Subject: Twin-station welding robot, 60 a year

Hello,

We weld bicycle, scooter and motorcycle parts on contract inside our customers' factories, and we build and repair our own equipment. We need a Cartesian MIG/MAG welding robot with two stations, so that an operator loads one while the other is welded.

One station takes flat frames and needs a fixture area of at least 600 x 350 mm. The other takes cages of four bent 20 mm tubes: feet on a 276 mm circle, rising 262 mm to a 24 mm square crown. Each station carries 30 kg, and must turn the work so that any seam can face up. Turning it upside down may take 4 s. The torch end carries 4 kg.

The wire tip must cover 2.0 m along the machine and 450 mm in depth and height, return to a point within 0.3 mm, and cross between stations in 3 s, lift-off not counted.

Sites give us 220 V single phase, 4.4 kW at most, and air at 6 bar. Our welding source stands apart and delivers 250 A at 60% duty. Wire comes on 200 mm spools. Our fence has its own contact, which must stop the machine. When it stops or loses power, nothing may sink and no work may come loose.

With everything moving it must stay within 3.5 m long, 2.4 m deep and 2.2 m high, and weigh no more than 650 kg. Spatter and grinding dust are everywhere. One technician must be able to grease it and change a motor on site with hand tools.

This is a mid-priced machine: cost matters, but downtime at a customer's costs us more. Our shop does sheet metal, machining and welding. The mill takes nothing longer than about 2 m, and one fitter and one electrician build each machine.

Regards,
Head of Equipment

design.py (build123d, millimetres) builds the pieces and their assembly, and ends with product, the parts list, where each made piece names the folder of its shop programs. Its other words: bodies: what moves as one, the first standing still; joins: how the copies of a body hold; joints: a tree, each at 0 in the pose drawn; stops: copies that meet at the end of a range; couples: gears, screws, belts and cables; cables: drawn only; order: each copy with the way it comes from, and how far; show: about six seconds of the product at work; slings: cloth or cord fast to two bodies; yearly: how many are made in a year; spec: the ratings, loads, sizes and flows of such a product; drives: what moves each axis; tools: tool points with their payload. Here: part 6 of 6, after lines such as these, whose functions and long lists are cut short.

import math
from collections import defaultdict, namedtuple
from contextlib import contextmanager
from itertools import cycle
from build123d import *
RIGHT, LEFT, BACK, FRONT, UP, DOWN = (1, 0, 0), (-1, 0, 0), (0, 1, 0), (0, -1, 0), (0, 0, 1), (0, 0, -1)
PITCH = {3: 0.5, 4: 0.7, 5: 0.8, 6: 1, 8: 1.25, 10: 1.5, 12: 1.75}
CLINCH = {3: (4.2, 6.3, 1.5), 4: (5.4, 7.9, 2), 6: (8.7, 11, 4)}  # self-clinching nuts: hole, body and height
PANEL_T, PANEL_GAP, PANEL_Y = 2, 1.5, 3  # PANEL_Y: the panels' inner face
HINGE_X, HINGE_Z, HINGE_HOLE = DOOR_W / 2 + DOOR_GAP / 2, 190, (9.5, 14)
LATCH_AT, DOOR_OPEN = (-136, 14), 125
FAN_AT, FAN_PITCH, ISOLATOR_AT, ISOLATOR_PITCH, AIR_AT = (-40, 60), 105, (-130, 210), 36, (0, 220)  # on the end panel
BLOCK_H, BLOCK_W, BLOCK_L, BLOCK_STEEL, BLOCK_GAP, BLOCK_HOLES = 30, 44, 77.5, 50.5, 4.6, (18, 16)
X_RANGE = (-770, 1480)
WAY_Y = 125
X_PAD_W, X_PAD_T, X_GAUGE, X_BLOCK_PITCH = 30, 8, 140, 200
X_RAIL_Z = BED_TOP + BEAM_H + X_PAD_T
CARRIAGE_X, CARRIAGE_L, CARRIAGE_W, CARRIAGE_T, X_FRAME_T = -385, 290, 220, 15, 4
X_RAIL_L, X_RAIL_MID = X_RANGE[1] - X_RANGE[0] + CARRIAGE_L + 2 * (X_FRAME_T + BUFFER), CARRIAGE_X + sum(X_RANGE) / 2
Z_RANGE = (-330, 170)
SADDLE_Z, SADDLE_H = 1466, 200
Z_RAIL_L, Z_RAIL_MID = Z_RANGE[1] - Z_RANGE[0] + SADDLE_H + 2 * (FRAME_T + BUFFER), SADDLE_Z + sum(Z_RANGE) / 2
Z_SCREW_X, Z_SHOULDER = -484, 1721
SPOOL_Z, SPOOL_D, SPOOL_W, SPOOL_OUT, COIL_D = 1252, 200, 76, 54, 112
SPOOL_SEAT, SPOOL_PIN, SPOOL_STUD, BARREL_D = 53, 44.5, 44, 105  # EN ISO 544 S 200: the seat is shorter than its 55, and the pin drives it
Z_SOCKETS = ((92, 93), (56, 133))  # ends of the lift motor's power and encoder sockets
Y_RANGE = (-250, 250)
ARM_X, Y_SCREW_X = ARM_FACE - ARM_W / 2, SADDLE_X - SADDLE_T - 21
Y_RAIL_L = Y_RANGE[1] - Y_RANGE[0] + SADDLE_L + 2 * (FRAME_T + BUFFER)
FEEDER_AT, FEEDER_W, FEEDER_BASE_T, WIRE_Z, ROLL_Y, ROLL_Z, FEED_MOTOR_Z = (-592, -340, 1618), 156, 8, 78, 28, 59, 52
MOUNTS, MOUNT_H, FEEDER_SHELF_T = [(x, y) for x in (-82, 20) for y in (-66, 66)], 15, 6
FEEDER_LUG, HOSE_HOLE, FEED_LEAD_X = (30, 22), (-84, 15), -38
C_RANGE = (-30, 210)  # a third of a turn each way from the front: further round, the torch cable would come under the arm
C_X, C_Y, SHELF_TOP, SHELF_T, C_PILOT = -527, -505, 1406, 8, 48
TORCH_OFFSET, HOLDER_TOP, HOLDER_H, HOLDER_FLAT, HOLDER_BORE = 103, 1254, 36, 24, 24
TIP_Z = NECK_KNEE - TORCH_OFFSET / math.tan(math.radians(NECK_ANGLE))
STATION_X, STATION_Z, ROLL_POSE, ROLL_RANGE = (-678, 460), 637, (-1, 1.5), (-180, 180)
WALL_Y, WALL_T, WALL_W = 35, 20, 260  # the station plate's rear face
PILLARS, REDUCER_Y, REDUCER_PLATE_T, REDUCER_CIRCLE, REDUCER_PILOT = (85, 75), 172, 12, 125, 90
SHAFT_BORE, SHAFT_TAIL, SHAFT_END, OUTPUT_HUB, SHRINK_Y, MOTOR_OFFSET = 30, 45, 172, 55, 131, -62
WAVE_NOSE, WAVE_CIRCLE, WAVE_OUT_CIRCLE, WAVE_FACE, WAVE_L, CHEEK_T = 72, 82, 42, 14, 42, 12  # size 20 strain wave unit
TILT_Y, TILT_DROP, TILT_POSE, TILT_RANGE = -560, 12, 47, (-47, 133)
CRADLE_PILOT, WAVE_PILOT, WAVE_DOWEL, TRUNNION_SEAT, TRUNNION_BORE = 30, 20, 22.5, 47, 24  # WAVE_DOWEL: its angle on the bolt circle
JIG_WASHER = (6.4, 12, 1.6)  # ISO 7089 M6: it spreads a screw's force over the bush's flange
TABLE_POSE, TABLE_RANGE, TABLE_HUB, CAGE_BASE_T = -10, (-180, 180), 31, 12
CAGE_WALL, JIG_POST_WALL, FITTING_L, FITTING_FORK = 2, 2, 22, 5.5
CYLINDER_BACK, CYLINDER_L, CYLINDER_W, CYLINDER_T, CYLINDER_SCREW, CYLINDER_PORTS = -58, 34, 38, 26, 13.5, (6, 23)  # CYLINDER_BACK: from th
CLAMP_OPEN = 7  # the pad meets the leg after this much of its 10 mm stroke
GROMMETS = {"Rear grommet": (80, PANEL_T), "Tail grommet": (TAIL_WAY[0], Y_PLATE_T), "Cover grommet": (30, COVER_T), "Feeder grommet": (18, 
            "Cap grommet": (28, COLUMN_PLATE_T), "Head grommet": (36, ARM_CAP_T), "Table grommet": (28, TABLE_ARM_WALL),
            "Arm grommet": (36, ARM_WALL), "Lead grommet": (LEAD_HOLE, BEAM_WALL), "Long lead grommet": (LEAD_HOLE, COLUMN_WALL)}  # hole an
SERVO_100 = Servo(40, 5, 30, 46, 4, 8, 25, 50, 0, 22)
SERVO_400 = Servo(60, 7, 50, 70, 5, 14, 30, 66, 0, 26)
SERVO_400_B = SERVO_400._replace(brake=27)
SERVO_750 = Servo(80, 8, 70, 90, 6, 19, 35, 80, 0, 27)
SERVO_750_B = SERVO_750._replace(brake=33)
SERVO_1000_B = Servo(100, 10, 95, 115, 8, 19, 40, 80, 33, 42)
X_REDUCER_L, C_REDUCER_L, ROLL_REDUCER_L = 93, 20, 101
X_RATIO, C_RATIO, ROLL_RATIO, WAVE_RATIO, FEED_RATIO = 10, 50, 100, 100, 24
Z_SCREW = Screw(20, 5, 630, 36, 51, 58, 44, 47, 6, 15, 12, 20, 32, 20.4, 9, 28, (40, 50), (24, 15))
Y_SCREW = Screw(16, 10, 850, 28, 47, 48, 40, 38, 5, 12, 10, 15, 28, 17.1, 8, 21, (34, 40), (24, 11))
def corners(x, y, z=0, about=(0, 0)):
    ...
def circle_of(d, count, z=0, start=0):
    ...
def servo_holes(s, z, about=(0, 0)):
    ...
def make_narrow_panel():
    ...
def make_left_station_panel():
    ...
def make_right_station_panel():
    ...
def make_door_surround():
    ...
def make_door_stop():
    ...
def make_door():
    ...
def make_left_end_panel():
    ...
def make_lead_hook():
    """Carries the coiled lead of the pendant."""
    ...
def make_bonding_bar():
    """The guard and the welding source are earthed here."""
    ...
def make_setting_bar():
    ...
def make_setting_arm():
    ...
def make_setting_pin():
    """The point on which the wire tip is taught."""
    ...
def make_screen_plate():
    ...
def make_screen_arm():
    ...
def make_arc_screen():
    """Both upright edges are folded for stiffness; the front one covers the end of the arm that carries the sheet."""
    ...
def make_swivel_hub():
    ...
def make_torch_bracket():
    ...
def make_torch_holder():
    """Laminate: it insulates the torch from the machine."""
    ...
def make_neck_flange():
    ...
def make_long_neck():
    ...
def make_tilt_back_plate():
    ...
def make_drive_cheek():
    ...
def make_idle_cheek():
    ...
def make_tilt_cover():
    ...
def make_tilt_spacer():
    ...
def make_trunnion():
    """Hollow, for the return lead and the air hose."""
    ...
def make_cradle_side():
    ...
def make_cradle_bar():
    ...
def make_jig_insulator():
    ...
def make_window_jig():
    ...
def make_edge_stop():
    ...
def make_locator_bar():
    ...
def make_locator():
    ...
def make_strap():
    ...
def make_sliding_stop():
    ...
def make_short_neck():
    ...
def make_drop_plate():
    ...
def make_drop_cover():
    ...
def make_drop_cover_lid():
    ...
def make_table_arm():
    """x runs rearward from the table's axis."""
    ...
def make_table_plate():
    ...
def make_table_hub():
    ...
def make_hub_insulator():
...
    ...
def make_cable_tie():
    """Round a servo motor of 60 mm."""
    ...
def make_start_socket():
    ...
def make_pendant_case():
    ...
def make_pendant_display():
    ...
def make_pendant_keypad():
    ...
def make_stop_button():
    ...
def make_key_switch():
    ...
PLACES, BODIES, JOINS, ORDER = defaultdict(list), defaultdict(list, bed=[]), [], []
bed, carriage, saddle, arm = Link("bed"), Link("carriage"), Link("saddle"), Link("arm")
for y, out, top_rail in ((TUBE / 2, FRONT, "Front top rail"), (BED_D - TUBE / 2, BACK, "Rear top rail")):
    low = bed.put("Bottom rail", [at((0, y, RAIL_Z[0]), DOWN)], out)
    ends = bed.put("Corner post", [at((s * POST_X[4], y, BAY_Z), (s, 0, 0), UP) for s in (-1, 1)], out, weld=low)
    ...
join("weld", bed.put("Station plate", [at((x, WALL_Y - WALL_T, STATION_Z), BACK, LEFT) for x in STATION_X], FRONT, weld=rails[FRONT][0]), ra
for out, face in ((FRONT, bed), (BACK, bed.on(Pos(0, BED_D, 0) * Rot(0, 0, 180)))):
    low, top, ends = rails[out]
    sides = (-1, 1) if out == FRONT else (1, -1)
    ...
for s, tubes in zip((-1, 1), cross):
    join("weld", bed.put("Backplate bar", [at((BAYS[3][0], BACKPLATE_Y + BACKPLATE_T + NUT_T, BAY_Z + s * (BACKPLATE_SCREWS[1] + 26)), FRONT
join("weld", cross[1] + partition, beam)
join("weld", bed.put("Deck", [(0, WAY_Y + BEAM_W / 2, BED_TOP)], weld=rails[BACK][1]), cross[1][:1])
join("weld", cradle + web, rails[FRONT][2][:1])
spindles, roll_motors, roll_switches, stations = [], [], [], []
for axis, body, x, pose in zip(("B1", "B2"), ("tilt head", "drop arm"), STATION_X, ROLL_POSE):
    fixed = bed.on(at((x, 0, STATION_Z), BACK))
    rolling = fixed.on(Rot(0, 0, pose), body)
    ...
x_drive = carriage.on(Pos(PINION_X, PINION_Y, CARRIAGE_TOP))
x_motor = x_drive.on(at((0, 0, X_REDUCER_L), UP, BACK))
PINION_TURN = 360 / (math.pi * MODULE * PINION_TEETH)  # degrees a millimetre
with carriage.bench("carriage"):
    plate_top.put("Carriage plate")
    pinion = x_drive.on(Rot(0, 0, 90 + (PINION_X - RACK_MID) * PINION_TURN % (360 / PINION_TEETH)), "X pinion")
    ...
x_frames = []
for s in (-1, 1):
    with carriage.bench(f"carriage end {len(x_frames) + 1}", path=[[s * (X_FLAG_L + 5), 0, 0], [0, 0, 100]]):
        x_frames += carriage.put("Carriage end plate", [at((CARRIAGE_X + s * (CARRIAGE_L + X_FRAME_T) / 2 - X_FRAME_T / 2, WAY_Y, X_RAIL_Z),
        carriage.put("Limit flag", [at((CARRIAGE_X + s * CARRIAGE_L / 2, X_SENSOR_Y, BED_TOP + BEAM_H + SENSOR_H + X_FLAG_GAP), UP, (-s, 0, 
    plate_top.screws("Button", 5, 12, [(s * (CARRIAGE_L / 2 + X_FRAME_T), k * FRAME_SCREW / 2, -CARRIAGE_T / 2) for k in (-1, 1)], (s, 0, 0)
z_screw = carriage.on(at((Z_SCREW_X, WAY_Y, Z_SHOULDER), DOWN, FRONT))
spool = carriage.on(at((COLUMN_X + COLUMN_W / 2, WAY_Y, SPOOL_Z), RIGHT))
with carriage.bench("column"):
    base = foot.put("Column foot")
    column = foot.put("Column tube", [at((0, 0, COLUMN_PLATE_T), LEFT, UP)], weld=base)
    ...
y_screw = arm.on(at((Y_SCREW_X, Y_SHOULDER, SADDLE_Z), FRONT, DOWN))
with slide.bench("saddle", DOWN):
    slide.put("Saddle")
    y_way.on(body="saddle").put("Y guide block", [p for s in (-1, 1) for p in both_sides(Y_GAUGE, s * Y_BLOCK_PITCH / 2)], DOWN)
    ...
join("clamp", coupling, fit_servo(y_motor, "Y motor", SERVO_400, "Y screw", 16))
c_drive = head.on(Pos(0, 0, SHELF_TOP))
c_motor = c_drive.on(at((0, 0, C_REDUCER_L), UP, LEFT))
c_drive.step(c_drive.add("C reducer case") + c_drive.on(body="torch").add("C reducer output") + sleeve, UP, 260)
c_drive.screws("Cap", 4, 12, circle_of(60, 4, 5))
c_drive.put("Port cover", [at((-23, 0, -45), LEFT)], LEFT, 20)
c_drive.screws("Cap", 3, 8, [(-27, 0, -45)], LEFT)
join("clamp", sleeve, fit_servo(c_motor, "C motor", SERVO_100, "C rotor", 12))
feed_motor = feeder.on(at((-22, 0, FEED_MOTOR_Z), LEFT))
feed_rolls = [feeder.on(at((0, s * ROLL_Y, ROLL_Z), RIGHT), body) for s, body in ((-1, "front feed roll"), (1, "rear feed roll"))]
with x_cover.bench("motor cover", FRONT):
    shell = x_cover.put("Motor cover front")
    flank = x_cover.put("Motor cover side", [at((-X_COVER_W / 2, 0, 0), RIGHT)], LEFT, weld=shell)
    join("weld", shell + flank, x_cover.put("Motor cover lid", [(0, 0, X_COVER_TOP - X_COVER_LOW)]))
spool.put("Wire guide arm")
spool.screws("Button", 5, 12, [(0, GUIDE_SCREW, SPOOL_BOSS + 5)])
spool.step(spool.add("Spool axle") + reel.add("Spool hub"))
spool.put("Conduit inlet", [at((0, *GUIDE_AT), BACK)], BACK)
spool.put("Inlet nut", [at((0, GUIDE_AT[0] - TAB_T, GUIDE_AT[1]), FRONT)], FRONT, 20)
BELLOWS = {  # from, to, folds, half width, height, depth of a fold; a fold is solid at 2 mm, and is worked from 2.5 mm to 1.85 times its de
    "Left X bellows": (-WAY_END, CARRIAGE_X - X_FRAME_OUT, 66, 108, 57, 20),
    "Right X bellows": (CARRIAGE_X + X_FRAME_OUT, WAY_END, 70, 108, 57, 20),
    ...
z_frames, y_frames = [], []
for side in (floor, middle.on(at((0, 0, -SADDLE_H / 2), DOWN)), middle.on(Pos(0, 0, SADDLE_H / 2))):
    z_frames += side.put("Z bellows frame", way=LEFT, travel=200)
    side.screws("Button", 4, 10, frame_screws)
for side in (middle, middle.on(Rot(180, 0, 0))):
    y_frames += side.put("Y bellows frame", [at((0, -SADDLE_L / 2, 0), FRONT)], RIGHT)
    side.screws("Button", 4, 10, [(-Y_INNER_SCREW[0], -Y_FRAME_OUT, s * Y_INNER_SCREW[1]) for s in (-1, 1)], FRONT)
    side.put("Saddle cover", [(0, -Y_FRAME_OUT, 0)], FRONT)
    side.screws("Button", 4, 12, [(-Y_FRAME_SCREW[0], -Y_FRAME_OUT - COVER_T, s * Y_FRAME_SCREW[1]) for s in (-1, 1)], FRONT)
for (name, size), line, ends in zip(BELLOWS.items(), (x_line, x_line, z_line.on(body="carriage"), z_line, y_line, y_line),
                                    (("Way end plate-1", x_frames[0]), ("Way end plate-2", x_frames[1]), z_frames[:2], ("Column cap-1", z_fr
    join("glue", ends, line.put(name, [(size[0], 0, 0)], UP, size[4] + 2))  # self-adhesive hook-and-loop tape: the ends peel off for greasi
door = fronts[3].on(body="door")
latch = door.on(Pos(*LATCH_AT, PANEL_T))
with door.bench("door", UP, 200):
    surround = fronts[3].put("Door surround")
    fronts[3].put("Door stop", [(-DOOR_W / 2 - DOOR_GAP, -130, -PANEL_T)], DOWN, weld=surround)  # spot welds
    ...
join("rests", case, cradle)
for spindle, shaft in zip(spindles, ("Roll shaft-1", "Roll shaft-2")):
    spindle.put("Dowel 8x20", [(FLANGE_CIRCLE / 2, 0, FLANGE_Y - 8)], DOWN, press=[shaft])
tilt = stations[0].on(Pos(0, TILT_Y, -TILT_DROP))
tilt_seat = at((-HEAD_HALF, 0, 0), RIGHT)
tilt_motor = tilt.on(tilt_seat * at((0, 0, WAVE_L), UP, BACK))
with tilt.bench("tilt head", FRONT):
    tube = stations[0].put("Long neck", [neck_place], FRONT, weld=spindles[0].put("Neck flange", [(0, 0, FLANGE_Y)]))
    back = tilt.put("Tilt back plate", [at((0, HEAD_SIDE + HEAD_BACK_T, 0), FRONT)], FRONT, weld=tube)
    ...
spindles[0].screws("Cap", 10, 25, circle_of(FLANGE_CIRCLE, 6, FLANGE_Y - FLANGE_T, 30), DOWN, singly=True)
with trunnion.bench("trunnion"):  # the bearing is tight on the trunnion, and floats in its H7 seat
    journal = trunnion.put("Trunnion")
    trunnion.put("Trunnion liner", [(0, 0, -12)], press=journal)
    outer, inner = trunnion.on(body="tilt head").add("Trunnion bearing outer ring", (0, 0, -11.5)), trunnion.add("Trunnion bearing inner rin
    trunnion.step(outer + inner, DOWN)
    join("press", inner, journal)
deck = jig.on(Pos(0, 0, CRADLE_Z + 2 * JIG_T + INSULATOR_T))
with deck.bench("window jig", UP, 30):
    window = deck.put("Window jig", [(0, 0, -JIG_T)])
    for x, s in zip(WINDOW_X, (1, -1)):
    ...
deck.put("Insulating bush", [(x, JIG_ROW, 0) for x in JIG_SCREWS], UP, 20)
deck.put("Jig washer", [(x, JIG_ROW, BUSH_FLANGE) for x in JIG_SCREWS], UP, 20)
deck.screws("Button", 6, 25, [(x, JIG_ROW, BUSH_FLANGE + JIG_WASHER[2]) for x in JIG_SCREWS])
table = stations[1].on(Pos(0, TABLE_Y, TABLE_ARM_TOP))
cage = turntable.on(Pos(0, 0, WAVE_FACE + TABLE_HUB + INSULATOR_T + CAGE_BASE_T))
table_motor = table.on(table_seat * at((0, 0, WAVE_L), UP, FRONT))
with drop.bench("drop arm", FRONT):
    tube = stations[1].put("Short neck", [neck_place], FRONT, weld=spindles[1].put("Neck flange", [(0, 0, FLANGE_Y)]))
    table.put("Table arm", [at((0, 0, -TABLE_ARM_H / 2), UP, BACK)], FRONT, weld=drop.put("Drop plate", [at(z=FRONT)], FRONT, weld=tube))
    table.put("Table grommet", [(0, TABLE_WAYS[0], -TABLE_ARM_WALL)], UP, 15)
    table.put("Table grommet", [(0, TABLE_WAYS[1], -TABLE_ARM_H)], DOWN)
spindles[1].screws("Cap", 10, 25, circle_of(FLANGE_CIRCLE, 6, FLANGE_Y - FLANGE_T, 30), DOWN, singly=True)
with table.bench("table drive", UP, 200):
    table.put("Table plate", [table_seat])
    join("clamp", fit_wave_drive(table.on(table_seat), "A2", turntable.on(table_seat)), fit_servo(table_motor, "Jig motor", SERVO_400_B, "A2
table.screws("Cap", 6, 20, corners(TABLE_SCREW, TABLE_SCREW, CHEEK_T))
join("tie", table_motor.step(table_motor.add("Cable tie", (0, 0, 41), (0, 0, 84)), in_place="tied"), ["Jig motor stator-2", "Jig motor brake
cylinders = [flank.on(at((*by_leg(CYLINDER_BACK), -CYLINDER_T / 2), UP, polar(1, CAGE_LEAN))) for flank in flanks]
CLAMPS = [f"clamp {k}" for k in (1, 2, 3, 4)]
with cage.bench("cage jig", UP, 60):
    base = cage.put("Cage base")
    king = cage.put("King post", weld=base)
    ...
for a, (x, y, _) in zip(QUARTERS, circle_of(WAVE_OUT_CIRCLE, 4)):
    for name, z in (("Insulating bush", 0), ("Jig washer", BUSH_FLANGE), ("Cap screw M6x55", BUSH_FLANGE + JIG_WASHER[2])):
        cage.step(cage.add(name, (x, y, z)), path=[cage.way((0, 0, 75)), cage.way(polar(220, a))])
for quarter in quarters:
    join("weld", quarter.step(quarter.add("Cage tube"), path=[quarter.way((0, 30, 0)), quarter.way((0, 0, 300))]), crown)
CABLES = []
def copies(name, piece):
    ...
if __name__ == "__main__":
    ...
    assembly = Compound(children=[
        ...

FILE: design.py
        *copies("Bonding bar", make_bonding_bar()),  # Bonding bar
        *copies("Left end panel", make_left_end_panel()),  # Left end panel
        *copies("Lead hook", make_lead_hook()),  # Lead hook
        *copies("Narrow panel", make_narrow_panel()),  # Narrow panel
        *copies("Left station panel", make_left_station_panel()),  # Left station panel
        *copies("Clinch nut M3", make_clinch_nut(3)),  # Clinch nut M3
        *copies("Right station panel", make_right_station_panel()),  # Right station panel
        *copies("Blind grommet", make_blind_grommet()),  # Blind grommet
        *copies("Door surround", make_door_surround()),  # Door surround
        *copies("Door stop", make_door_stop()),  # Door stop
        *copies("Door", make_door()),  # Door
        *copies("Fixed hinge leaf", make_hinge_leaf(1)),  # Fixed hinge leaf
        *copies("Moving hinge leaf", make_hinge_leaf(-1)),  # Moving hinge leaf
        *copies("Latch case", make_latch_case()),  # Latch case
        *copies("Latch spindle", make_latch_spindle()),  # Latch spindle
        *copies("Latch nut", make_hex_nut(19, 22, 5)),  # Latch nut
        *copies("Latch cam", make_latch_cam()),  # Latch cam
        *copies("Start socket", make_start_socket()),  # Start socket
        *copies("Setting bar", make_setting_bar()),  # Setting bar
        *copies("Setting arm", make_setting_arm()),  # Setting arm
        *copies("Setting pin", make_setting_pin()),  # Setting pin
        *copies("Screen plate", make_screen_plate()),  # Screen plate
        *copies("Screen arm", make_screen_arm()),  # Screen arm
        *copies("Arc screen", make_arc_screen()),  # Arc screen
        *copies("Pendant case", make_pendant_case()),  # Pendant case
        *copies("Pendant display", make_pendant_display()),  # Pendant display
        *copies("Pendant keypad", make_pendant_keypad()),  # Pendant keypad
        *copies("Stop button", make_stop_button()),  # Stop button
        *copies("Key switch", make_key_switch()),  # Key switch
        *copies("Neck flange", make_neck_flange()),  # Neck flange
        *copies("Long neck", make_long_neck()),  # Long neck
        *copies("Tilt back plate", make_tilt_back_plate()),  # Tilt back plate
        *copies("Drive cheek", make_drive_cheek()),  # Drive cheek
        *copies("Idle cheek", make_idle_cheek()),  # Idle cheek
        *copies("Wave generator", make_wave_generator()),  # Wave generator
        *copies("Wave case", make_wave_case()),  # Wave case
        *copies("Wave output", make_wave_output()),  # Wave output
        *copies("Jig motor stator", make_servo_stator(SERVO_400_B)),  # Jig motor stator
        *copies("Jig motor brake", make_servo_brake(SERVO_400_B)),  # Jig motor brake
        *copies("Jig motor encoder", make_servo_encoder(SERVO_400_B)),  # Jig motor encoder
        *copies("Jig motor rotor", make_servo_rotor(SERVO_400_B)),  # Jig motor rotor
        *copies("Trunnion bearing outer ring", make_trunnion_ring(outer=True)),  # Trunnion bearing outer ring
        *copies("Trunnion bearing inner ring", make_trunnion_ring(outer=False)),  # Trunnion bearing inner ring
        *copies("Tilt cover", make_tilt_cover()),  # Tilt cover
        *copies("Tilt spacer", make_tilt_spacer()),  # Tilt spacer
        *copies("Trunnion", make_trunnion()),  # Trunnion
        *copies("Trunnion liner", make_plain_ring(22, TRUNNION_BORE, 25)),  # Trunnion liner
        *copies("Cradle side", make_cradle_side()),  # Cradle side
        *copies("Cradle bar", make_cradle_bar()),  # Cradle bar
        *copies("Ceramic dowel", make_dowel(5.98, 16)),  # Ceramic dowel
        *copies("Jig insulator", make_jig_insulator()),  # Jig insulator
        *copies("Window jig", make_window_jig()),  # Window jig
        *copies("Edge stop", make_edge_stop()),  # Edge stop
        *copies("Locator bar", make_locator_bar()),  # Locator bar
        *copies("Locator", make_locator()),  # Locator
        *copies("Swing clamp", make_swing_clamp()),  # Swing clamp
        *copies("Swing clamp arm", make_swing_clamp_arm()),  # Swing clamp arm
        *copies("Strap", make_strap()),  # Strap
        *copies("Sliding stop", make_sliding_stop()),  # Sliding stop
        *copies("Air manifold", make_air_manifold()),  # Air manifold
        *copies("Insulating bush", make_insulating_bush()),  # Insulating bush
        *copies("Jig washer", make_plain_ring(*JIG_WASHER)),  # Jig washer
        *copies("Short neck", make_short_neck()),  # Short neck
        *copies("Drop plate", make_drop_plate()),  # Drop plate
        *copies("Table arm", make_table_arm()),  # Table arm
        *copies("Table grommet", make_grommet(*GROMMETS["Table grommet"])),  # Table grommet
        *copies("Table plate", make_table_plate()),  # Table plate
        *copies("Cable tie", make_cable_tie()),  # Cable tie
        *copies("Drop cover", make_drop_cover()),  # Drop cover
        *copies("Drop cover lid", make_drop_cover_lid()),  # Drop cover lid
        *copies("Table hub", make_table_hub()),  # Table hub
        *copies("Hub insulator", make_hub_insulator()),  # Hub insulator
        *copies("Cage base", make_cage_base()),  # Cage base
        *copies("King post", make_king_post()),  # King post
        *copies("Clamp carrier", make_clamp_carrier()),  # Clamp carrier
        *copies("Clamp arm", make_clamp_arm()),  # Clamp arm
        *copies("Crown", make_crown()),  # Crown
        *copies("Cage tube", make_cage_tube()),  # Cage tube
        *copies("Cage lug", make_cage_lug()),  # Cage lug
        *copies("Jig post", make_jig_post()),  # Jig post
        *copies("Jig post cap", make_jig_post_cap()),  # Jig post cap
        *copies("Locating spindle", make_locating_spindle()),  # Locating spindle
        *copies("Clamp cylinder", make_clamp_cylinder()),  # Clamp cylinder
        *copies("Clamp rod", make_clamp_rod()),  # Clamp rod
        *copies("Forked fitting", make_air_fitting(FITTING_FORK)),  # Forked fitting
        *copies("End fitting", make_air_fitting(0)),  # End fitting
        *copies("Locating button", make_locating_button()),  # Locating button
        *copies("Hand valve", make_hand_valve()),  # Hand valve
        *copies("Swivel hub", make_swivel_hub()),  # Swivel hub
        *copies("Torch bracket", make_torch_bracket()),  # Torch bracket
        *copies("Washer M5x15", make_plain_ring(5.3, 15, 1)),  # Washer M5x15
        *copies("Torch holder", make_torch_holder()),  # Torch holder
        *copies("Torch body", make_torch_body()),  # Torch body
        *copies("Swan neck", make_swan_neck()),  # Swan neck
        *copies("Gas nozzle", make_gas_nozzle()),  # Gas nozzle
        *copies("Contact tip", make_contact_tip()),  # Contact tip
        *copies("Cable nut", make_cable_nut()),  # Cable nut
        *copies("Conical washer M5", make_plain_ring(5.3, 11, 1.2)),  # Conical washer M5
        *copies("Cap screw M5x16", make_cap_screw(5, 16)),  # Cap screw M5x16
        *copies("Cap screw M5x30", make_cap_screw(5, 30)),  # Cap screw M5x30
        *copies("Cap screw M5x20", make_cap_screw(5, 20)),  # Cap screw M5x20
        *copies("Cap screw M3x8", make_cap_screw(3, 8)),  # Cap screw M3x8
        *copies("Cap screw M4x8", make_cap_screw(4, 8)),  # Cap screw M4x8
        *copies("Cap screw M10x30", make_cap_screw(10, 30)),  # Cap screw M10x30
        *copies("Cap screw M10x35", make_cap_screw(10, 35)),  # Cap screw M10x35
        *copies("Cap screw M8x25", make_cap_screw(8, 25)),  # Cap screw M8x25
        *copies("Cap screw M6x16", make_cap_screw(6, 16)),  # Cap screw M6x16
        *copies("Cap screw M6x25", make_cap_screw(6, 25)),  # Cap screw M6x25
        *copies("Set screw M5x6", make_set_screw(5, 6)),  # Set screw M5x6
        *copies("Cap screw M5x12", make_cap_screw(5, 12)),  # Cap screw M5x12
        *copies("Button screw M5x12", make_button_screw(5, 12)),  # Button screw M5x12
        *copies("Dowel 6x24", make_dowel(6, 24)),  # Dowel 6x24
        *copies("Cap screw M6x20", make_cap_screw(6, 20)),  # Cap screw M6x20
        *copies("Cap screw M4x12", make_cap_screw(4, 12)),  # Cap screw M4x12
        *copies("Cap screw M6x40", make_cap_screw(6, 40)),  # Cap screw M6x40
        *copies("Cap screw M8x20", make_cap_screw(8, 20)),  # Cap screw M8x20
        *copies("Cap screw M5x25", make_cap_screw(5, 25)),  # Cap screw M5x25
        *copies("Cap screw M6x12", make_cap_screw(6, 12)),  # Cap screw M6x12
        *copies("Button screw M6x10", make_button_screw(6, 10)),  # Button screw M6x10
        *copies("Button screw M6x16", make_button_screw(6, 16)),  # Button screw M6x16
        *copies("Button screw M4x8", make_button_screw(4, 8)),  # Button screw M4x8
        *copies("Button screw M5x10", make_button_screw(5, 10)),  # Button screw M5x10
        *copies("Button screw M4x6", make_button_screw(4, 6)),  # Button screw M4x6
        *copies("Button screw M4x10", make_button_screw(4, 10)),  # Button screw M4x10
        *copies("Button screw M4x12", make_button_screw(4, 12)),  # Button screw M4x12
        *copies("Button screw M6x8", make_button_screw(6, 8)),  # Button screw M6x8
        *copies("Cap screw M3x6", make_cap_screw(3, 6)),  # Cap screw M3x6
        *copies("Cap screw M6x10", make_cap_screw(6, 10)),  # Cap screw M6x10
        *copies("Button screw M6x20", make_button_screw(6, 20)),  # Button screw M6x20
        *copies("Dowel 8x20", make_dowel(8, 20)),  # Dowel 8x20
        *copies("Cap screw M5x40", make_cap_screw(5, 40)),  # Cap screw M5x40
        *copies("Cap screw M10x25", make_cap_screw(10, 25)),  # Cap screw M10x25
        *copies("Cap screw M6x30", make_cap_screw(6, 30)),  # Cap screw M6x30
        *copies("Cap screw M6x8", make_cap_screw(6, 8)),  # Cap screw M6x8
        *copies("Button screw M5x20", make_button_screw(5, 20)),  # Button screw M5x20
        *copies("Cap screw M6x35", make_cap_screw(6, 35)),  # Cap screw M6x35
        *copies("Cap screw M4x30", make_cap_screw(4, 30)),  # Cap screw M4x30
        *copies("Cap screw M6x55", make_cap_screw(6, 55)),  # Cap screw M6x55
        *copies("Dowel 3x10", make_dowel(3, 10)),  # Dowel 3x10
        *copies("Cap screw M4x25", make_cap_screw(4, 25)),  # Cap screw M4x25
        *copies("Dowel 4x12", make_dowel(4, 12)),  # Dowel 4x12
        *copies("Button screw M6x25", make_button_screw(6, 25)),  # Button screw M6x25
        *copies("Dowel 4x20", make_dowel(4, 20)),  # Dowel 4x20
        *copies("Diamond pin", make_diamond_pin()),  # Diamond pin
        *copies("Button screw M4x40", make_button_screw(4, 40)),  # Button screw M4x40
        *copies("Dowel 6x16", make_dowel(6, 16)),  # Dowel 6x16
    ])


# ---------------------------------------------------------------- the product

ORANGE, GREY, BLACK, DARK = "#f0542c paint", "#4b5259 paint", "black paint", "blackened steel"
STEEL, SHEET, ALUMINIUM, LAMINATE = "mild steel S235", "steel DC01", "aluminium 6061-T6", "phenolic laminate"


def made(material, finish, *names):
    return {name: {"folder": name.lower().replace(" ", "_"), "material": material, "finish": finish} for name in names}


def unit(title, *parts):
    """The pieces of one bought unit: name, material, finish, grams, and its threads."""
    return {name: {"bought": title, "material": material, "finish": finish, "grams": grams, **({"threads": sum(threads, [])} if threads else {})} for name, material, finish, grams, *threads in parts}


def thread(d, points, length, way=DOWN, male=False, pitch=None):
    return [{"male": male, "d": d, "pitch": pitch or PITCH[d], "from": list(p), "to": list(Vector(p) + Vector(way) * length)} for p in points]


def flexible(pieces):
    return {name: {**words, "flexible": True} for name, words in pieces.items()}


def servo_unit(name, title, s, grams, finish):
    big = s.flange >= 100
    brake = [(f"{name} brake", "steel", finish, round(0.2 * grams), *([thread(18, [(Z_SOCKETS[0][0], 0, Z_SOCKETS[0][1])], 10, LEFT, True, 1)] if big else []))] if s.brake else []
    return unit(title, (f"{name} stator", "aluminium", finish, round((0.5 if s.brake else 0.7) * grams)), (f"{name} rotor", "steel", "bright steel", round(0.24 * grams)), *brake,
                (f"{name} encoder", "aluminium", "#2c2e31 paint", round(0.06 * grams), *([thread(18, [(Z_SOCKETS[1][0], 0, Z_SOCKETS[1][1])], 10, LEFT, True, 1)] if big else [])))


def guide_unit(axis, length):
    return unit(f"profile rail and carriage 20, standard, {length} long, 17.8 kN", (f"{axis} rail", "bearing steel", "ground steel", round(2.21 * length)),
                (f"{axis} guide block", "bearing steel", "ground steel", 300, thread(5, corners(*BLOCK_HOLES, BLOCK_H), 6)))


def screw_unit(axis, s, series, grams):
    rings = lambda kind: [(f"{axis} {kind} bearing {ring} ring", "bearing steel", "ground steel", g) for ring, g in (("inner", 9), ("outer", 18))]
    return {**unit(f"ball screw and nut {s.d} x {s.lead}, thread {s.length} long", (f"{axis} ball screw", "bearing steel", "bright steel", grams[0], thread(s.journal, [(0, 0, -2 * s.width)], 12, male=True, pitch=1)),
                   (f"{axis} ball nut", "bearing steel", "grey steel", grams[1])),
            **unit(f"angular contact ball bearing 700{series}, {s.journal} x {s.seat} x {s.width}, sealed, matched pair", *rings("thrust")),
            **{name: {"bought": f"BEARING 600{series}"} for name, *_ in rings("tail")},
            **unit(f"self-locking bearing nut GUK, M{s.journal} x 1", (f"{axis} lock nut", "steel", DARK, 10, thread(s.journal, [(0, 0, 0)], 7, UP, pitch=1))),
            **flexible(unit(f"shaft circlip DIN 471 {s.journal} x 1", (f"{axis} circlip", "spring steel", DARK, 0.6))),
            **unit(f"jaw coupling with clamp hubs, {s.coupling[0]} x {s.coupling[1]}", (f"{axis} coupling", "aluminium", "aluminium", grams[2]))}


def motor_threads(s, z, x=0):
    return thread(s.screw, servo_holes(s, z, (x, 0)), 11)


def hinge(name, on, moves, link, way=UP, **words):
    return {"name": name, "type": "hinge", "on": on, "moves": moves, "at": link.point(), "axis": link.way(way), **words}


def geared(follows, drive, ratio, *between):
    return {"follows": follows, "drive": drive, "ratio": ratio, "between": list(between), "unit": True}


def drive(joint, motor, copy, rated, peak, speed, brake):
    return {"joint": joint, "by": [f"{motor} stator-{copy}", f"{motor} rotor-{copy}"], "rated": rated, "peak": peak, "speed": speed, "brake": brake}


STANDARDS = {"Cap screw": "ISO4762", "Button screw": "ISO7380", "Set screw": "ISO4026", "Dowel": "ISO2338"}

product = {
    "name": "Twin-station Cartesian MIG/MAG welding robot",
    "yearly": 60,
    "pieces": {
        **made(STEEL, GREY, "Bottom rail", "Front top rail", "Rear top rail", "Corner post", "Post", "Middle post", "Cross tube", "Outrigger", "Leg", "Foot", "Leg gusset", "Panel tab", "Station plate",
               "Backplate bar", "Way beam", "Beam cap", "X rail pad", "Rack seat", "Deck", "Cabinet floor", "Pendant cradle", "Column foot", "Column tube", "Column cap", "Column gusset", "Z rail pad", "Support seat",
               "Spool boss", "Chain lug", "Arm tube", "Y rail pad", "Tail cap", "Head plate", "Head shelf", "Neck flange", "Short neck", "Drop plate", "Table arm", "Cradle side", "Cradle bar",
               "Reducer plate", "X chain tray", "Cradle web", "Cradle cheeks", "Setting pad", "Stand seat", "Partition"),
        **made(SHEET, ORANGE, "Narrow panel", "Left station panel", "Right station panel", "Rear panel", "Rear cable panel", "Rear bay panel", "Door surround", "Door stop", "Door", "Left end panel",
               "Supply panel", "Carriage skirt", "Rear skirt", "Motor cover front", "Motor cover side", "Motor cover back", "Motor cover lid", "Saddle cover", "Chain post", "Head cover", "Head lid", "Feeder cover",
               "Feeder cover side", "Tilt cover", "Drop cover", "Drop cover lid", "Service hatch", "Lead hook"),
        **made(STEEL, ORANGE, "Way end plate", "Carriage end plate", "Limit flag", "X chain arm", "Z bellows frame", "Chain bridge", "Long neck", "Tilt back plate"),
        **made(STEEL, "#b9bcbf paint", "Drive cheek", "Idle cheek"),
        **made(STEEL, BLACK, "Wire guide arm", "Y bellows frame", "Y chain tray", "Cable boom", "Screen plate", "Screen arm"),
        **made(SHEET, BLACK, "Arc screen"),
        **made(STEEL, "zinc steel", "Feeder stand", "Z bearing cap", "Y bearing cap", "Table plate", "Strap", "Backplate", "Bonding bar"),
        **made(STEEL, DARK, "Carriage plate", "Setting bar", "Setting arm", "Window jig", "Edge stop", "Sliding stop", "Locator bar", "Locator", "Cage base", "King post", "Clamp carrier", "Clamp arm", "Cage lug",
               "Jig post", "Jig post cap"),
        **made(STEEL, DARK, "Cage tube", "Crown"),  # the sample of the work, on which the right jig is set and the seams are taught
        **made("steel C45", DARK, "Spindle housing", "Roll shaft", "Reducer pillar", "Locating button"),
        **made("steel C45", "zinc steel", "Setting pin", "Tilt spacer", "Trunnion", "Table hub", "Locating spindle"),
        **made(ALUMINIUM, "aluminium", "Stop block", "Z screw support", "Y screw support", "Z nut housing", "Y nut housing", "Saddle", "Y motor plate", "Swivel hub", "Feeder shelf", "Feeder base"),
        **made(LAMINATE, "black plastic", "Torch holder", "Jig insulator", "Hub insulator"),
        **made("aluminium 7075-T6", "aluminium", "Torch bracket"),
        **made("FR4", "green plastic", "Relay board"),
        **{name: {"bought": name.replace(kind, standard), "finish": DARK if kind == "Cap screw" or name in ("Button screw M6x20", "Button screw M6x25") else "zinc steel"}
           for name in PLACES for kind, standard in STANDARDS.items() if name.startswith(kind)},
        **guide_unit("X", X_RAIL_L), **guide_unit("Z", Z_RAIL_L), **guide_unit("Y", Y_RAIL_L),
        **screw_unit("Z", Z_SCREW, 2, (1520, 338, 130)), **screw_unit("Y", Y_SCREW, 1, (1290, 220, 80)),
        **unit("rack and pinion set, module 2, 20 teeth, rack 2400 long, hardened", ("Rack", "steel C45", DARK, 6500), ("Pinion", "steel C45", "bright steel", 195, thread(5, [(-17, 0, 26)], 7, RIGHT))),
        **servo_unit("X motor", "AC servo motor 80, 220 V 750 W, 2.4 N m, 3000 rpm, 23 bit multi-turn absolute encoder", SERVO_750, 2300, "#2c2e31 paint"),
        **servo_unit("Z motor", "AC servo motor 100, 220 V 1000 W, 3.2 N m, 3000 rpm, 23 bit multi-turn absolute encoder, 24 V brake", SERVO_1000_B, 4900, "#55585c paint"),
        **servo_unit("Y motor", "AC servo motor 60, 220 V 400 W, 1.27 N m, 3000 rpm, 23 bit multi-turn absolute encoder", SERVO_400, 1200, "#2c2e31 paint"),
        **servo_unit("C motor", "AC servo motor 40, 220 V 100 W, 0.32 N m, 3000 rpm, 23 bit multi-turn absolute encoder", SERVO_100, 450, "#2c2e31 paint"),
        **servo_unit("Roll motor", "AC servo motor 80, 220 V 750 W, 2.4 N m, 3000 rpm, 23 bit multi-turn absolute encoder, 24 V brake", SERVO_750_B, 3000, "#2c2e31 paint"),
        **servo_unit("Jig motor", "AC servo motor 60, 220 V 400 W, 1.27 N m, 3000 rpm, 23 bit multi-turn absolute encoder, 24 V brake", SERVO_400_B, 1600, "aluminium"),
        **unit("planetary reducer 80, 10 to 1, 40 N m, clamp hub input", ("X reducer case", "steel", "aluminium", 1300, thread(6, circle_of(70, 4, 0, 45), 12, UP), motor_threads(SERVO_750, X_REDUCER_L)),
               ("X reducer output", "steel", "bright steel", 750), ("X reducer input", "steel", "bright steel", 140)),

        **unit("planetary reducer 48, 50 to 1, 15 N m, sealed output bearings, clamp hub input", ("C reducer case", "steel", BLACK, 520, motor_threads(SERVO_100, C_REDUCER_L), thread(3, [(-23, 0, -45)], 5, RIGHT)),
               ("C reducer output", "steel", DARK, 240, thread(5, [(0, 0, -96)], 12, UP)), ("C reducer input", "steel", "bright steel", 25), ("Port cover", "steel", BLACK, 14)),
        **unit("hollow cycloidal reducer 145, 100 to 1, 200 N m, bore 30, shrink disc hub 45, clamp hub input",
               ("Roll reducer case", "cast iron", BLACK, 5400, thread(8, circle_of(REDUCER_CIRCLE, 6), 16, UP), motor_threads(SERVO_750_B, ROLL_REDUCER_L, MOTOR_OFFSET)),
               ("Roll reducer output", "steel", "bright steel", 3100), ("Roll reducer input", "steel", "bright steel", 230)),
        **unit("shrink disc 55 x 100, clamp ring for a 45 shaft, 1500 N m", ("Shrink disc", "steel", DARK, 1100)),
        **unit("strain wave reducer unit 20, 100 to 1, 52 N m, crossed roller bearing, clamp hub input", ("Wave case", "steel", DARK, 800, motor_threads(SERVO_400_B, WAVE_L)),
               ("Wave output", "steel", "bright steel", 380, thread(6, circle_of(WAVE_OUT_CIRCLE, 8, -WAVE_FACE), 12, UP)), ("Wave generator", "steel", "bright steel", 140)),
        **unit("taper roller bearing 30210, 50 x 90 x 21.75", ("Taper cup", "bearing steel 100Cr6", "ground steel", 178), ("Taper cone", "bearing steel 100Cr6", "ground steel", 362)),
        **unit("deep groove ball bearing 6906-2RS, 30 x 47 x 9, 7.3 kN", ("Trunnion bearing outer ring", "bearing steel", "ground steel", 23), ("Trunnion bearing inner ring", "bearing steel", "ground steel", 27)),
        **unit("rotary shaft seal 70 x 90 x 10, type A, nbr", ("Shaft seal", "rubber", "black rubber", 55)),
        **unit("self-locking bearing nut GUK, M50 x 1.5", ("Spindle lock nut", "steel", DARK, 140, thread(50, [(0, 0, 0)], 11, UP, pitch=1.5))),
        **unit("large or penny washer ISO7093 M5, 15 x 1, zinc steel", ("Washer M5x15", "steel", "zinc steel", 1.2)),
        **unit("conical lock washer DIN 6796 M5, 11 x 1.2, pressed flat", ("Conical washer M5", "spring steel", DARK, 0.7)),
        **unit("male-female hexagon standoff M4 x 10 + 8, brass", ("Standoff M4x10", "brass", "brass", 3.6, thread(4, [(0, 0, 0)], 8, male=True), thread(4, [(0, 0, 10)], 8))),
        **unit("male-female hexagon standoff M3 x 10 + 6, brass", ("Standoff M3x10", "brass", "brass", 2.2, thread(3, [(0, 0, 0)], 6, male=True), thread(3, [(0, 0, 10)], 6))),
        **unit("rubber buffer 15 x 15, stud M4", ("Buffer", "rubber", "black rubber", 6, thread(4, [(0, 0, 0)], 8, male=True))),
        **unit("stand-off insulator 20 x 15, M6", ("Stand-off insulator", "polyester, glass-filled", "black plastic", 10, thread(6, [(0, 0, 0)], 6, male=True), thread(6, [(0, 0, MOUNT_H)], 10))),
        **unit("crimp ring terminal M6 for 35 mm2, DIN 46234, tinned copper", ("Feeder lug", "copper", "tin", 10)),
        **unit("crimp ring terminal M6 for 50 mm2, DIN 46234, tinned copper", ("Cable lug", "copper", "tin", 18)),
        **unit("weld stud M6 x 16, ISO 13918 PT, steel 4.8, copper plated", ("Earth stud", STEEL, "copper plated steel", 3, thread(6, [(0, 0, 2)], 14, UP, True))),
        **{f"Clinch nut M{m}": {"bought": f"CLINCH M{m}"} for m in CLINCH},
        **unit("blind rivet nut M5, reduced head, steel, set", ("Rivet nut", "steel", "zinc steel", 1.6, thread(5, [(0, 0, -4.3)], 5.5))),
        "Main earth stud": {"bought": "STUD M6x20"},
        "Fan nut": {"bought": "ISO10511 M4"},
        **unit("sheet-steel sealing disc for bearing 30210, type AV", ("Grease ring", "steel", "zinc steel", 11)),
        **unit("plastic plain bush 22 x 24 x 25", ("Trunnion liner", "PA6", "grey plastic", 2)),
        **unit("insulating shoulder washer for M6, 8 x 10, flange 14 x 1.5", ("Insulating bush", "polyester, glass-filled", "black plastic", 0.7)),
        "Jig washer": {"bought": "ISO7089 M6", "finish": DARK},
        **unit("diamond locating pin, shank 5 p6 x 7.8, head 4 g6 x 5, hardened steel", ("Diamond pin", "steel", "ground steel", 1.6)),
        **unit("insulating dowel pin 6 h8 x 16, zirconia", ("Ceramic dowel", "ceramic", "white plastic", 2.7)),
        **unit("blind grommet for a 13 mm hole in 2 mm", ("Blind grommet", "rubber", "black rubber", 0.8)),
        **unit("swivelling push-in Y fitting M5, two 6 mm tubes", ("Forked fitting", "brass", "black plastic", 14, thread(5, [(0, 0, 0)], 5, UP, True))),
        **unit("long push-in fitting M5, one 6 mm tube", ("End fitting", "brass", "chrome", 9, thread(5, [(0, 0, 0)], 5, UP, True))),
        **unit("crimp ring terminal M6 for the earth wire", ("Earth lug", "copper", "tin", 10)),
        **unit("serrated lock washer DIN 6798 A 6.4", ("Earth lock washer", "spring steel", "zinc steel", 0.4)),
        "Earth nut": {"bought": "ISO4032 M6"},
        **unit("multi-cable clamp, five leads", ("Cable clamp", "PA6", "black plastic", 10)),
        **unit("inductive proximity switch, flat, 24 V, PNP, 5 mm on steel and aluminium alike", ("Proximity switch", "PBT", "#d8a020 plastic", 15)),
        **unit("inductive proximity switch, flat, sensing at its end, 24 V, PNP, 4 mm on steel", ("Roll home switch", "PBT", "#d8a020 plastic", 15)),
        **{name: words for n, size in BELLOWS.items() for name, words in flexible(unit(f"folded way bellows of spatter-proof cloth, {2 * size[3]} x {size[4]}, {size[2]} folds, hook-and-loop ends", (n, "fabric", "black fabric", 12 * size[2]))).items()},
        **flexible(unit("drag chain 36 x 62, radius 125, with dividers", ("X drag chain", "PA6", "#303236 plastic", 1650))),
        **flexible(unit("drag chain 30 x 40, radius 100", ("Z drag chain", "PA6", "#303236 plastic", 450))),
        **flexible(unit("drag chain 26 x 36, radius 58", ("Y drag chain", "PA6", "black plastic", 420))),
        **unit("robot MIG torch 350 A, air-cooled, 45 degree neck, collision mount, cable", ("Torch body", "aluminium", BLACK, 560, thread(24, [(0, 0, HOLDER_H + 14)], 16, male=True, pitch=1.5)),
               ("Swan neck", "copper", BLACK, 260), ("Gas nozzle", "brass", "chrome", 70), ("Contact tip", "copper", "copper", 12), ("Cable nut", "steel", BLACK, 180, thread(24, [(0, 0, 0)], 16, UP, pitch=1.5))),
        **unit("four-roll wire feeder with motor and gearbox, 24 V 80 W, 0.8 to 1.2 mm, motor and foot insulated", ("Feeder housing", "aluminium", "aluminium", 1180, thread(6, [(0, s * 40, 0) for s in (-1, 1)], 14, UP),
                thread(6, [(0, s * 42, 112) for s in (-1, 1)], 12), thread(6, [(26, *FEEDER_LUG)], 12, LEFT), thread(12, [(0, -62, WIRE_Z)], 10, BACK, pitch=1)),
               ("Feed motor", "steel", BLACK, 1300), ("Feed armature", "copper", "copper", 300), ("Feed roll", "steel", "bright steel", 170),
               ("Tension knob", "PA6", "black plastic", 15, thread(6, [(0, 0, 0)], 10, male=True)), ("Torch socket", "brass", "brass", 110, thread(12, [(0, 0, 0)], 9, male=True, pitch=1))),
        **unit("keyed circular elbow plug, size 18, with coupling nut", ("Elbow plug", "aluminium", BLACK, 75, thread(18, [(0, 0, 0)], 8, UP, pitch=1))),
        **unit("insulating wire conduit inlet with ceramic eye, kink guard and nut, M8", ("Conduit inlet", "POM", "black plastic", 10, thread(8, [(0, 0, 0)], 10, male=True)),
               ("Inlet nut", "POM", "black plastic", 0.6, thread(8, [(0, 0, 0)], 4, UP))),
        **unit("solenoid gas valve 24 V 5 W", ("Gas valve", "brass", "brass", 110, thread(6, [(0, 0, 0)], 9, UP))),
        **unit("spool holder with friction brake and drive pin, hub 50, for widths of 55 to 76", ("Spool axle", "steel", BLACK, 420, thread(12, [(0, 0, 27)], 17, male=True)), ("Spool hub", "PA6", "black plastic", 150, thread(20, [(0, 0, SPOOL_OUT + SPOOL_SEAT)], SPOOL_STUD, UP, male=True, pitch=2)),
               ("Spool nut", "PA6", "black plastic", 20, thread(20, [(0, 0, 0)], 21, UP, pitch=2))),
        **unit("spool 200 x 76 of welding wire ER70S-6, 1.0 mm, part used", ("Reel", "PS", "#d6cdc2 plastic", 280), ("Wire coil", "steel", "copper", 500)),
        **unit("pneumatic swing clamp, bore 25, spring return", ("Swing clamp", "aluminium", "#77746e paint", 140), ("Swing clamp arm", "steel", DARK, 120)),
        **unit("compact air cylinder 20 x 10, double-acting", ("Clamp cylinder", "aluminium", "aluminium", 75, thread(5, cylinder_ports(), 6, BACK)), ("Clamp rod", "steel", "bright steel", 28)),
        **unit("hand lever air valve 5/2 with detent, G1/8", ("Hand valve", "aluminium", BLACK, 120)),
        **unit("four-way air distributor with push-in ports, stud M6", ("Air manifold", "aluminium", BLACK, 30, thread(6, [(0, 0, 0)], 8, male=True))),
        **unit("double solenoid air valve 5/2, bistable, one outlet plugged, manual override, 24 V 3 W", ("Clamp valve", "aluminium", "aluminium", 120, thread(6, [(0, 0, 0)], 9, UP))),
        **unit("air filter and regulator G1/4 with non-return valve, soft start and lockable exhaust valve", ("Air regulator", "aluminium", "aluminium", 260)),
        **unit("butt hinge 42 x 30, stainless", ("Fixed hinge leaf", "stainless steel", "chrome", 13), ("Moving hinge leaf", "stainless steel", "chrome", 11)),
        **unit("quarter-turn cabinet lock with friction spring, plate 72 x 23", ("Latch case", "zinc", "chrome", 55, thread(19, [(0, 0, 0)], 12, male=True, pitch=1)), ("Latch spindle", "zinc", "chrome", 18),
               ("Latch cam", "steel", "zinc steel", 18), ("Latch nut", "steel", "zinc steel", 7, thread(19, [(0, 0, 0)], 5, UP, pitch=1))),
        **unit("dome gland with lock nut, M25 x 1.5, grips 9 to 16 mm", ("Cable gland", "PA6", "black plastic", 19, thread(25, [(0, 0, 0)], 12, male=True, pitch=1.5)), ("Gland nut", "PA6", "black plastic", 3, thread(25, [(0, 0, 0)], 5, UP, pitch=1.5))),
        **{name: {"bought": f"edge-protecting grommet for a {d} mm hole in {t} mm", "material": "rubber", "finish": "black rubber", "grams": round(d / 14, 1)} for name, (d, t) in GROMMETS.items()},
        **unit("circular flange socket 16, 8 pins, with cap, for the start buttons and the guard", ("Start socket", "zinc", "chrome", 30)),
        **unit("teach pendant 24 V with display, keypad, key switch, two-channel emergency stop and 5 m lead", ("Pendant case", "PC-ABS", "#2a2c2f plastic", 900), ("Pendant display", "glass", "#9fb2b4 plastic", 120),
               ("Pendant keypad", "PET", "#6fa9c4 plastic", 20), ("Stop button", "PA6", "#d8252b plastic", 20), ("Key switch", "zinc", "chrome", 20)),
        **unit("AC servo drive 220 V, up to 1 kW, 7.6 A, 23 A peak, EtherCAT, safe torque off, dynamic brake, built-in braking resistor", ("Servo drive", "PC-ABS V0", "#3a3d42 plastic", 1100)),
        **unit("motion controller, 8 axes, 24 V 15 W, 32 inputs, 16 outputs, two 0-10 V outputs", ("Motion controller", "steel", "light grey paint", 1100)),
        **unit("DIN rail 35 x 7.5, 440 long", ("Mounting rail", "steel", "zinc steel", 160)),
        **unit("row of clip-on terminal blocks 4 mm2, 32 A, with earth terminals", ("Terminal row", "PA6 V0", "grey plastic", 200)),
        **unit("clip-on power supply 220 V to 24 V 10 A 240 W", ("Power supply", "aluminium", "aluminium", 1000)),
        **unit("clip-on safety relay, two channels, 24 V, monitored reset, two instant and two delayed contacts", ("Safety relay", "PA6 V0", "yellow plastic", 200)),
        **unit("clip-on DC motor driver 24 V 6 A, set by 0-10 V", ("Feed drive", "PA6 V0", "green plastic", 150)),
        **unit("clip-on contactor 32 A with mirror contact, coil 24 V", ("Contactor", "PA6 V0", "grey plastic", 400)),
        **unit("clip-on mains filter 250 V 30 A", ("Mains filter", "steel", "zinc steel", 500)),
        **unit("clip-on circuit breaker, 2 poles, C25", ("Circuit breaker", "PA6 V0", "white plastic", 230)),
        **{name: words for n, amps in (("Station", 16), ("Gantry", 16), ("Control", 6))
           for name, words in unit(f"clip-on circuit breaker, 1 pole and neutral, C{amps}, {n.lower()} branch", (f"{n} breaker", "PA6 V0", "white plastic", 120)).items()},
        **unit("clip-on interface relay, coil 24 V, potential-free contact 250 V 6 A, with through terminals", ("Arc relay", "PA6 V0", "grey plastic", 90)),
        **unit("axial fan 120 x 120 x 25, 24 V 4 W", ("Fan", "PBT", "black plastic", 160)),
        **unit("louvred guard 126 x 126 with a G3 filter mat", ("Filter guard", "PC-ABS", "black plastic", 70)),
        **unit("emergency stop button 16 mm, two break contacts, 24 V 3 A", ("Panel stop button", "PA6", "#d8252b plastic", 15, thread(16, [(0, 0, 0)], 12, male=True, pitch=1))),
        **unit("push button 16 mm, one make contact, 24 V 3 A", ("Reset button", "PA6", "blue plastic", 7, thread(16, [(0, 0, 0)], 12, male=True, pitch=1))),
        **unit("panel nut M16 x 1", ("Panel nut M16", "PA6", "black plastic", 0.5, thread(16, [(0, 0, 0)], 4, UP, pitch=1))),
        **unit("clip-on edge trim for 2 mm sheet, 388 long", ("Edge trim", "rubber", "black rubber", 22)),
        **flexible(unit("cable tie 3.6 x 250", ("Cable tie", "PA6", "black plastic", 1))),
        **unit("main isolator switch, 2 poles, 32 A", ("Isolator", "PA6 V0", "black plastic", 170, thread(4, corners(ISOLATOR_PITCH / 2, ISOLATOR_PITCH / 2), 8)), ("Isolator handle", "PA6", "#d8252b plastic", 35)),
    },
    "bodies": BODIES,
    # Welds are MAG fillets, stitched along the pads and the deck, and TIG on the covers; earth studs are shot on, and masked for painting like the seats of all lugs.
    # Every screw on a moving link goes in with medium threadlocker, and the ceramic dowels with retaining compound.
    # The screws in the jigs' insulating bushes are tightened to 2.5 N m only.
    "joins": JOINS,
    "joints": [
        {"name": "X", "type": "slide", "on": "bed", "moves": "carriage", "at": [CARRIAGE_X, WAY_Y - X_GAUGE / 2, X_RAIL_Z + 10], "axis": RIGHT, "range": X_RANGE},
        {"name": "Z", "type": "slide", "on": "carriage", "moves": "saddle", "at": [Z_SCREW_X, WAY_Y, SADDLE_Z], "axis": UP, "range": Z_RANGE},
        {"name": "Y", "type": "slide", "on": "saddle", "moves": "arm", "at": [Y_SCREW_X, WAY_Y, SADDLE_Z], "axis": BACK, "range": Y_RANGE},
        hinge("C", "arm", "torch", c_drive.on(Pos(0, 0, -60)), range=C_RANGE),
        hinge("B1", "bed", "tilt head", spindles[0].on(Pos(0, 0, WALL_Y)), range=ROLL_RANGE),
        hinge("A1", "tilt head", "window jig", tilt.on(tilt_seat), range=TILT_RANGE),
        hinge("B2", "bed", "drop arm", spindles[1].on(Pos(0, 0, WALL_Y)), range=ROLL_RANGE),
        hinge("A2", "drop arm", "cage jig", table, range=TABLE_RANGE),
        *[{"name": name, "type": "slide", "on": "cage jig", "moves": name, "at": seat.point((CYLINDER_L - 10, 0, 0)), "axis": seat.way(RIGHT), "range": [-CLAMP_OPEN, 0]} for name, seat in zip(CLAMPS, cylinders)],
        hinge("X pinion", "carriage", "X pinion", x_drive),
        hinge("X rotor", "carriage", "X rotor", x_motor),
        hinge("Z screw", "carriage", "Z screw", z_screw),
        hinge("Y screw", "arm", "Y screw", y_screw),
        hinge("C rotor", "arm", "C rotor", c_motor),
        hinge("B1 rotor", "bed", "B1 rotor", roll_motors[0]),
        hinge("B2 rotor", "bed", "B2 rotor", roll_motors[1]),
        hinge("A1 rotor", "tilt head", "A1 rotor", tilt_motor),
        hinge("A2 rotor", "drop arm", "A2 rotor", table_motor, DOWN),
        hinge("wire feed", "arm", "front feed roll", feed_rolls[0]),
        hinge("feed armature", "arm", "feed armature", feed_motor),
        hinge("rear feed roll", "arm", "rear feed roll", feed_rolls[1]),
        hinge("spool", "carriage", "spool", spool.on(Pos(0, 0, SPOOL_OUT)), holds_by=["Spool axle-1", "Spool hub-1"]),
        hinge("door", "bed", "door", door.on(Pos(HINGE_X, HINGE_Z, PANEL_T + 3.2)), BACK, range=[0, DOOR_OPEN], after={"latch": 90}, holds_by="hand"),
        hinge("latch", "door", "latch", latch, holds_by=["Latch case-1", "Latch spindle-1"]),  # it turns a quarter only, between stops inside the lock
    ],
    "stops": [
        {"joint": "X", "at": X_RANGE[0], "between": [x_frames[0], "Buffer-1"]}, {"joint": "X", "at": X_RANGE[1], "between": [x_frames[1], "Buffer-2"]},
        {"joint": "Z", "at": Z_RANGE[0], "between": [z_frames[1], "Buffer-3"]}, {"joint": "Z", "at": Z_RANGE[1], "between": [z_frames[2], "Buffer-4"]},
        {"joint": "Y", "at": Y_RANGE[1], "between": [y_frames[0], "Buffer-5"]}, {"joint": "Y", "at": Y_RANGE[0], "between": [y_frames[1], "Buffer-6"]},
        *[{"joint": name, "at": end, "between": [f"Clamp rod-{k}", f"{other}-{k}"]} for k, name in enumerate(CLAMPS, 1) for end, other in ((-CLAMP_OPEN, "Clamp cylinder"), (0, "Cage tube"))],
    ],
    "couples": [
        geared("X pinion", "X", PINION_TURN, "Pinion-1", "Rack-1"),
        geared("X rotor", "X pinion", X_RATIO, "X reducer input-1", "X reducer output-1"),
        geared("Z screw", "Z", 360 / Z_SCREW.lead, "Z ball screw-1", "Z ball nut-1"),
        geared("Y screw", "Y", -360 / Y_SCREW.lead, "Y ball screw-1", "Y ball nut-1"),
        geared("C rotor", "C", C_RATIO, "C reducer input-1", "C reducer output-1"),
        *[geared(f"B{k} rotor", f"B{k}", -ROLL_RATIO, f"Roll reducer input-{k}", f"Roll reducer output-{k}") for k in (1, 2)],
        *[geared(f"A{k} rotor", f"A{k}", -WAVE_RATIO, f"Wave generator-{k}", f"Wave output-{k}") for k in (1, 2)],
        geared("feed armature", "wire feed", FEED_RATIO, "Feed armature-1", "Feed roll-1"),
        geared("rear feed roll", "feed armature", 1 / FEED_RATIO, "Feed roll-2", "Feed armature-1"),
    ],
    "drives": [
        drive("X", "X motor", 1, 1100, 3000, 500, False),  # 2.4 N m x 10 x 0.92 on a pitch radius of 20
        drive("Z", "Z motor", 1, 3500, 9000, 200, True),  # 3.2 N m on a lead of 5, at 0.9
        drive("Y", "Y motor", 1, 700, 2100, 300, False),  # 1.27 N m on a lead of 10, at 0.9
        drive("C", "C motor", 1, 14, 30, 180, False),  # 0.32 N m x 50 x 0.9
        *[drive(f"B{k}", "Roll motor", k, 190, 450, 60, True) for k in (1, 2)],  # 2.4 N m x 100 x 0.8
        *[drive(f"A{k}", "Jig motor", k, 52, 107, 90, True) for k in (1, 2)],  # the strain wave unit's ratings
        *[{"joint": name, "by": [f"Clamp cylinder-{k}", f"Clamp rod-{k}"], "rated": 188, "peak": 188, "speed": 50, "brake": False} for k, name in enumerate(CLAMPS, 1)],  # 6 bar on a bore of 20
        {"joint": "wire feed", "by": ["Feed motor-1", "Feed armature-1"], "rated": 4, "peak": 8, "speed": 900, "brake": False},  # 17 m of wire a minute
    ],
    "tools": [
        {"on": "Contact tip-1", "at": [C_X, C_Y, TIP_Z], "payload_kg": 4},
        {"on": "Window jig-1", "at": deck.point((0, 20, 10)), "payload_kg": 30},
        {"on": "Cage base-1", "at": cage.point((0, 0, 100)), "payload_kg": 30},
    ],
    "slings": [[f"{name}-1", *{"X": ("bed", "carriage"), "Z": ("carriage", "saddle"), "Y": ("saddle", "arm")}[axis]]
               for name, axis in [*((n, n.split()[1]) for n in BELLOWS), *((f"{a} drag chain", a) for a in "XZY")]],
    # Supply: 220 V 50 Hz, 20 A, through the gland to isolator (32 A), breaker (C25), filter (30 A) and contactor (32 A), all in 4 mm2.
    # Two C16 breakers feed four drives each in 2.5 mm2 (stations 2.3 kW, gantry 2.25 kW); a C6 before the contactor feeds the power supply in 1.5 mm2.
    # Earth goes to its stud on the backplate, from the earth terminals to the studs on frame, door, supply panel, column and arm, and in each power cable to its motor.
    # 24 V, 10 A: controller 0.6 A, pendant 0.4, safety relay, arc relay and contactor 0.5, fan 0.2, thirteen switches 0.2, five brakes 2.2, feeder 3.5, two valves 0.4.
    # Welding circuit: 250 A at 60% from the outside source by the 35 mm2 cable to the feeder and torch; back from each insulated jig by one unbroken 50 mm2 lead, so that no bearing carries it.
    # Drives 1 to 8 (7.6 A, 23 A peak) feed B1, B2 (4.8 A), A1, A2 (2.8), X (4.8), Z (6.6), Y (2.8), C (1.1), each by a power cable, which carries the brake pair, and an encoder cable.
    # Relay board 1 releases the brakes of B1, B2, A1, A2; board 2 the Z brake, the arc relay, and the clamp valve's two coils, which are only pulsed.
    # The controller's outputs drive both boards and the gas valve; its inputs read the switches, the collision mount and the source's "arc burning". C has no home switch: its encoder keeps the place.
    # Air at 6 bar gives 200 N a swing clamp and 188 N a cylinder. Both valves keep their place without current, so a stop neither closes nor opens a clamp; the exhaust valve frees them for service.
    # The stop buttons on pendant and end panel, and the guard's loop from the start socket, open both channels of the safety relay. At once the controller ends the arc and ramps all axes down (X in 10 mm).
    # After 0.5 s the delayed contacts open both safe torque off inputs of every drive, the contactor, and the 24 V of feed drive and relay boards: brakes on. The reset button acts through the contactor's mirror contact.
    # Without mains the drives short their motors, which stops X, too; its buffers only meet a carriage that creeps past the limit switch.
    "cables": CABLES,
    "order": ORDER,
    "show": [
        {"move": {"Z": 120}, "seconds": 0.5},
        {"move": {"A1": -45, "X": -330, "Y": -90}, "seconds": 0.8},
        {"move": {"Z": -75, "C": -25}, "seconds": 0.6},
        {"move": {"X": -20, "C": 60, "wire feed": 720, "spool": 240}, "seconds": 1.4, "steady": True},
        {"move": {"Z": 160}, "seconds": 0.5},
        {"move": {"Y": 245}, "seconds": 0.5},  # behind the arc screen
        {"move": {"X": 1089, "C": 140, "B1": 30, "A1": 20}, "seconds": 1.2},
        {"move": {"Y": 40}, "seconds": 0.4},
        {"move": {"Z": 56, "B2": 25}, "seconds": 0.5},
        {"move": {"A2": 180, "C": 175, "wire feed": 1440, "spool": 480}, "seconds": 1.5, "steady": True},
        {"move": {"Z": 160, **{name: -CLAMP_OPEN for name in CLAMPS}}, "seconds": 0.6},
    ],
    "spec": {"grams": 565000, "volts": 220, "watts": 4400},
}
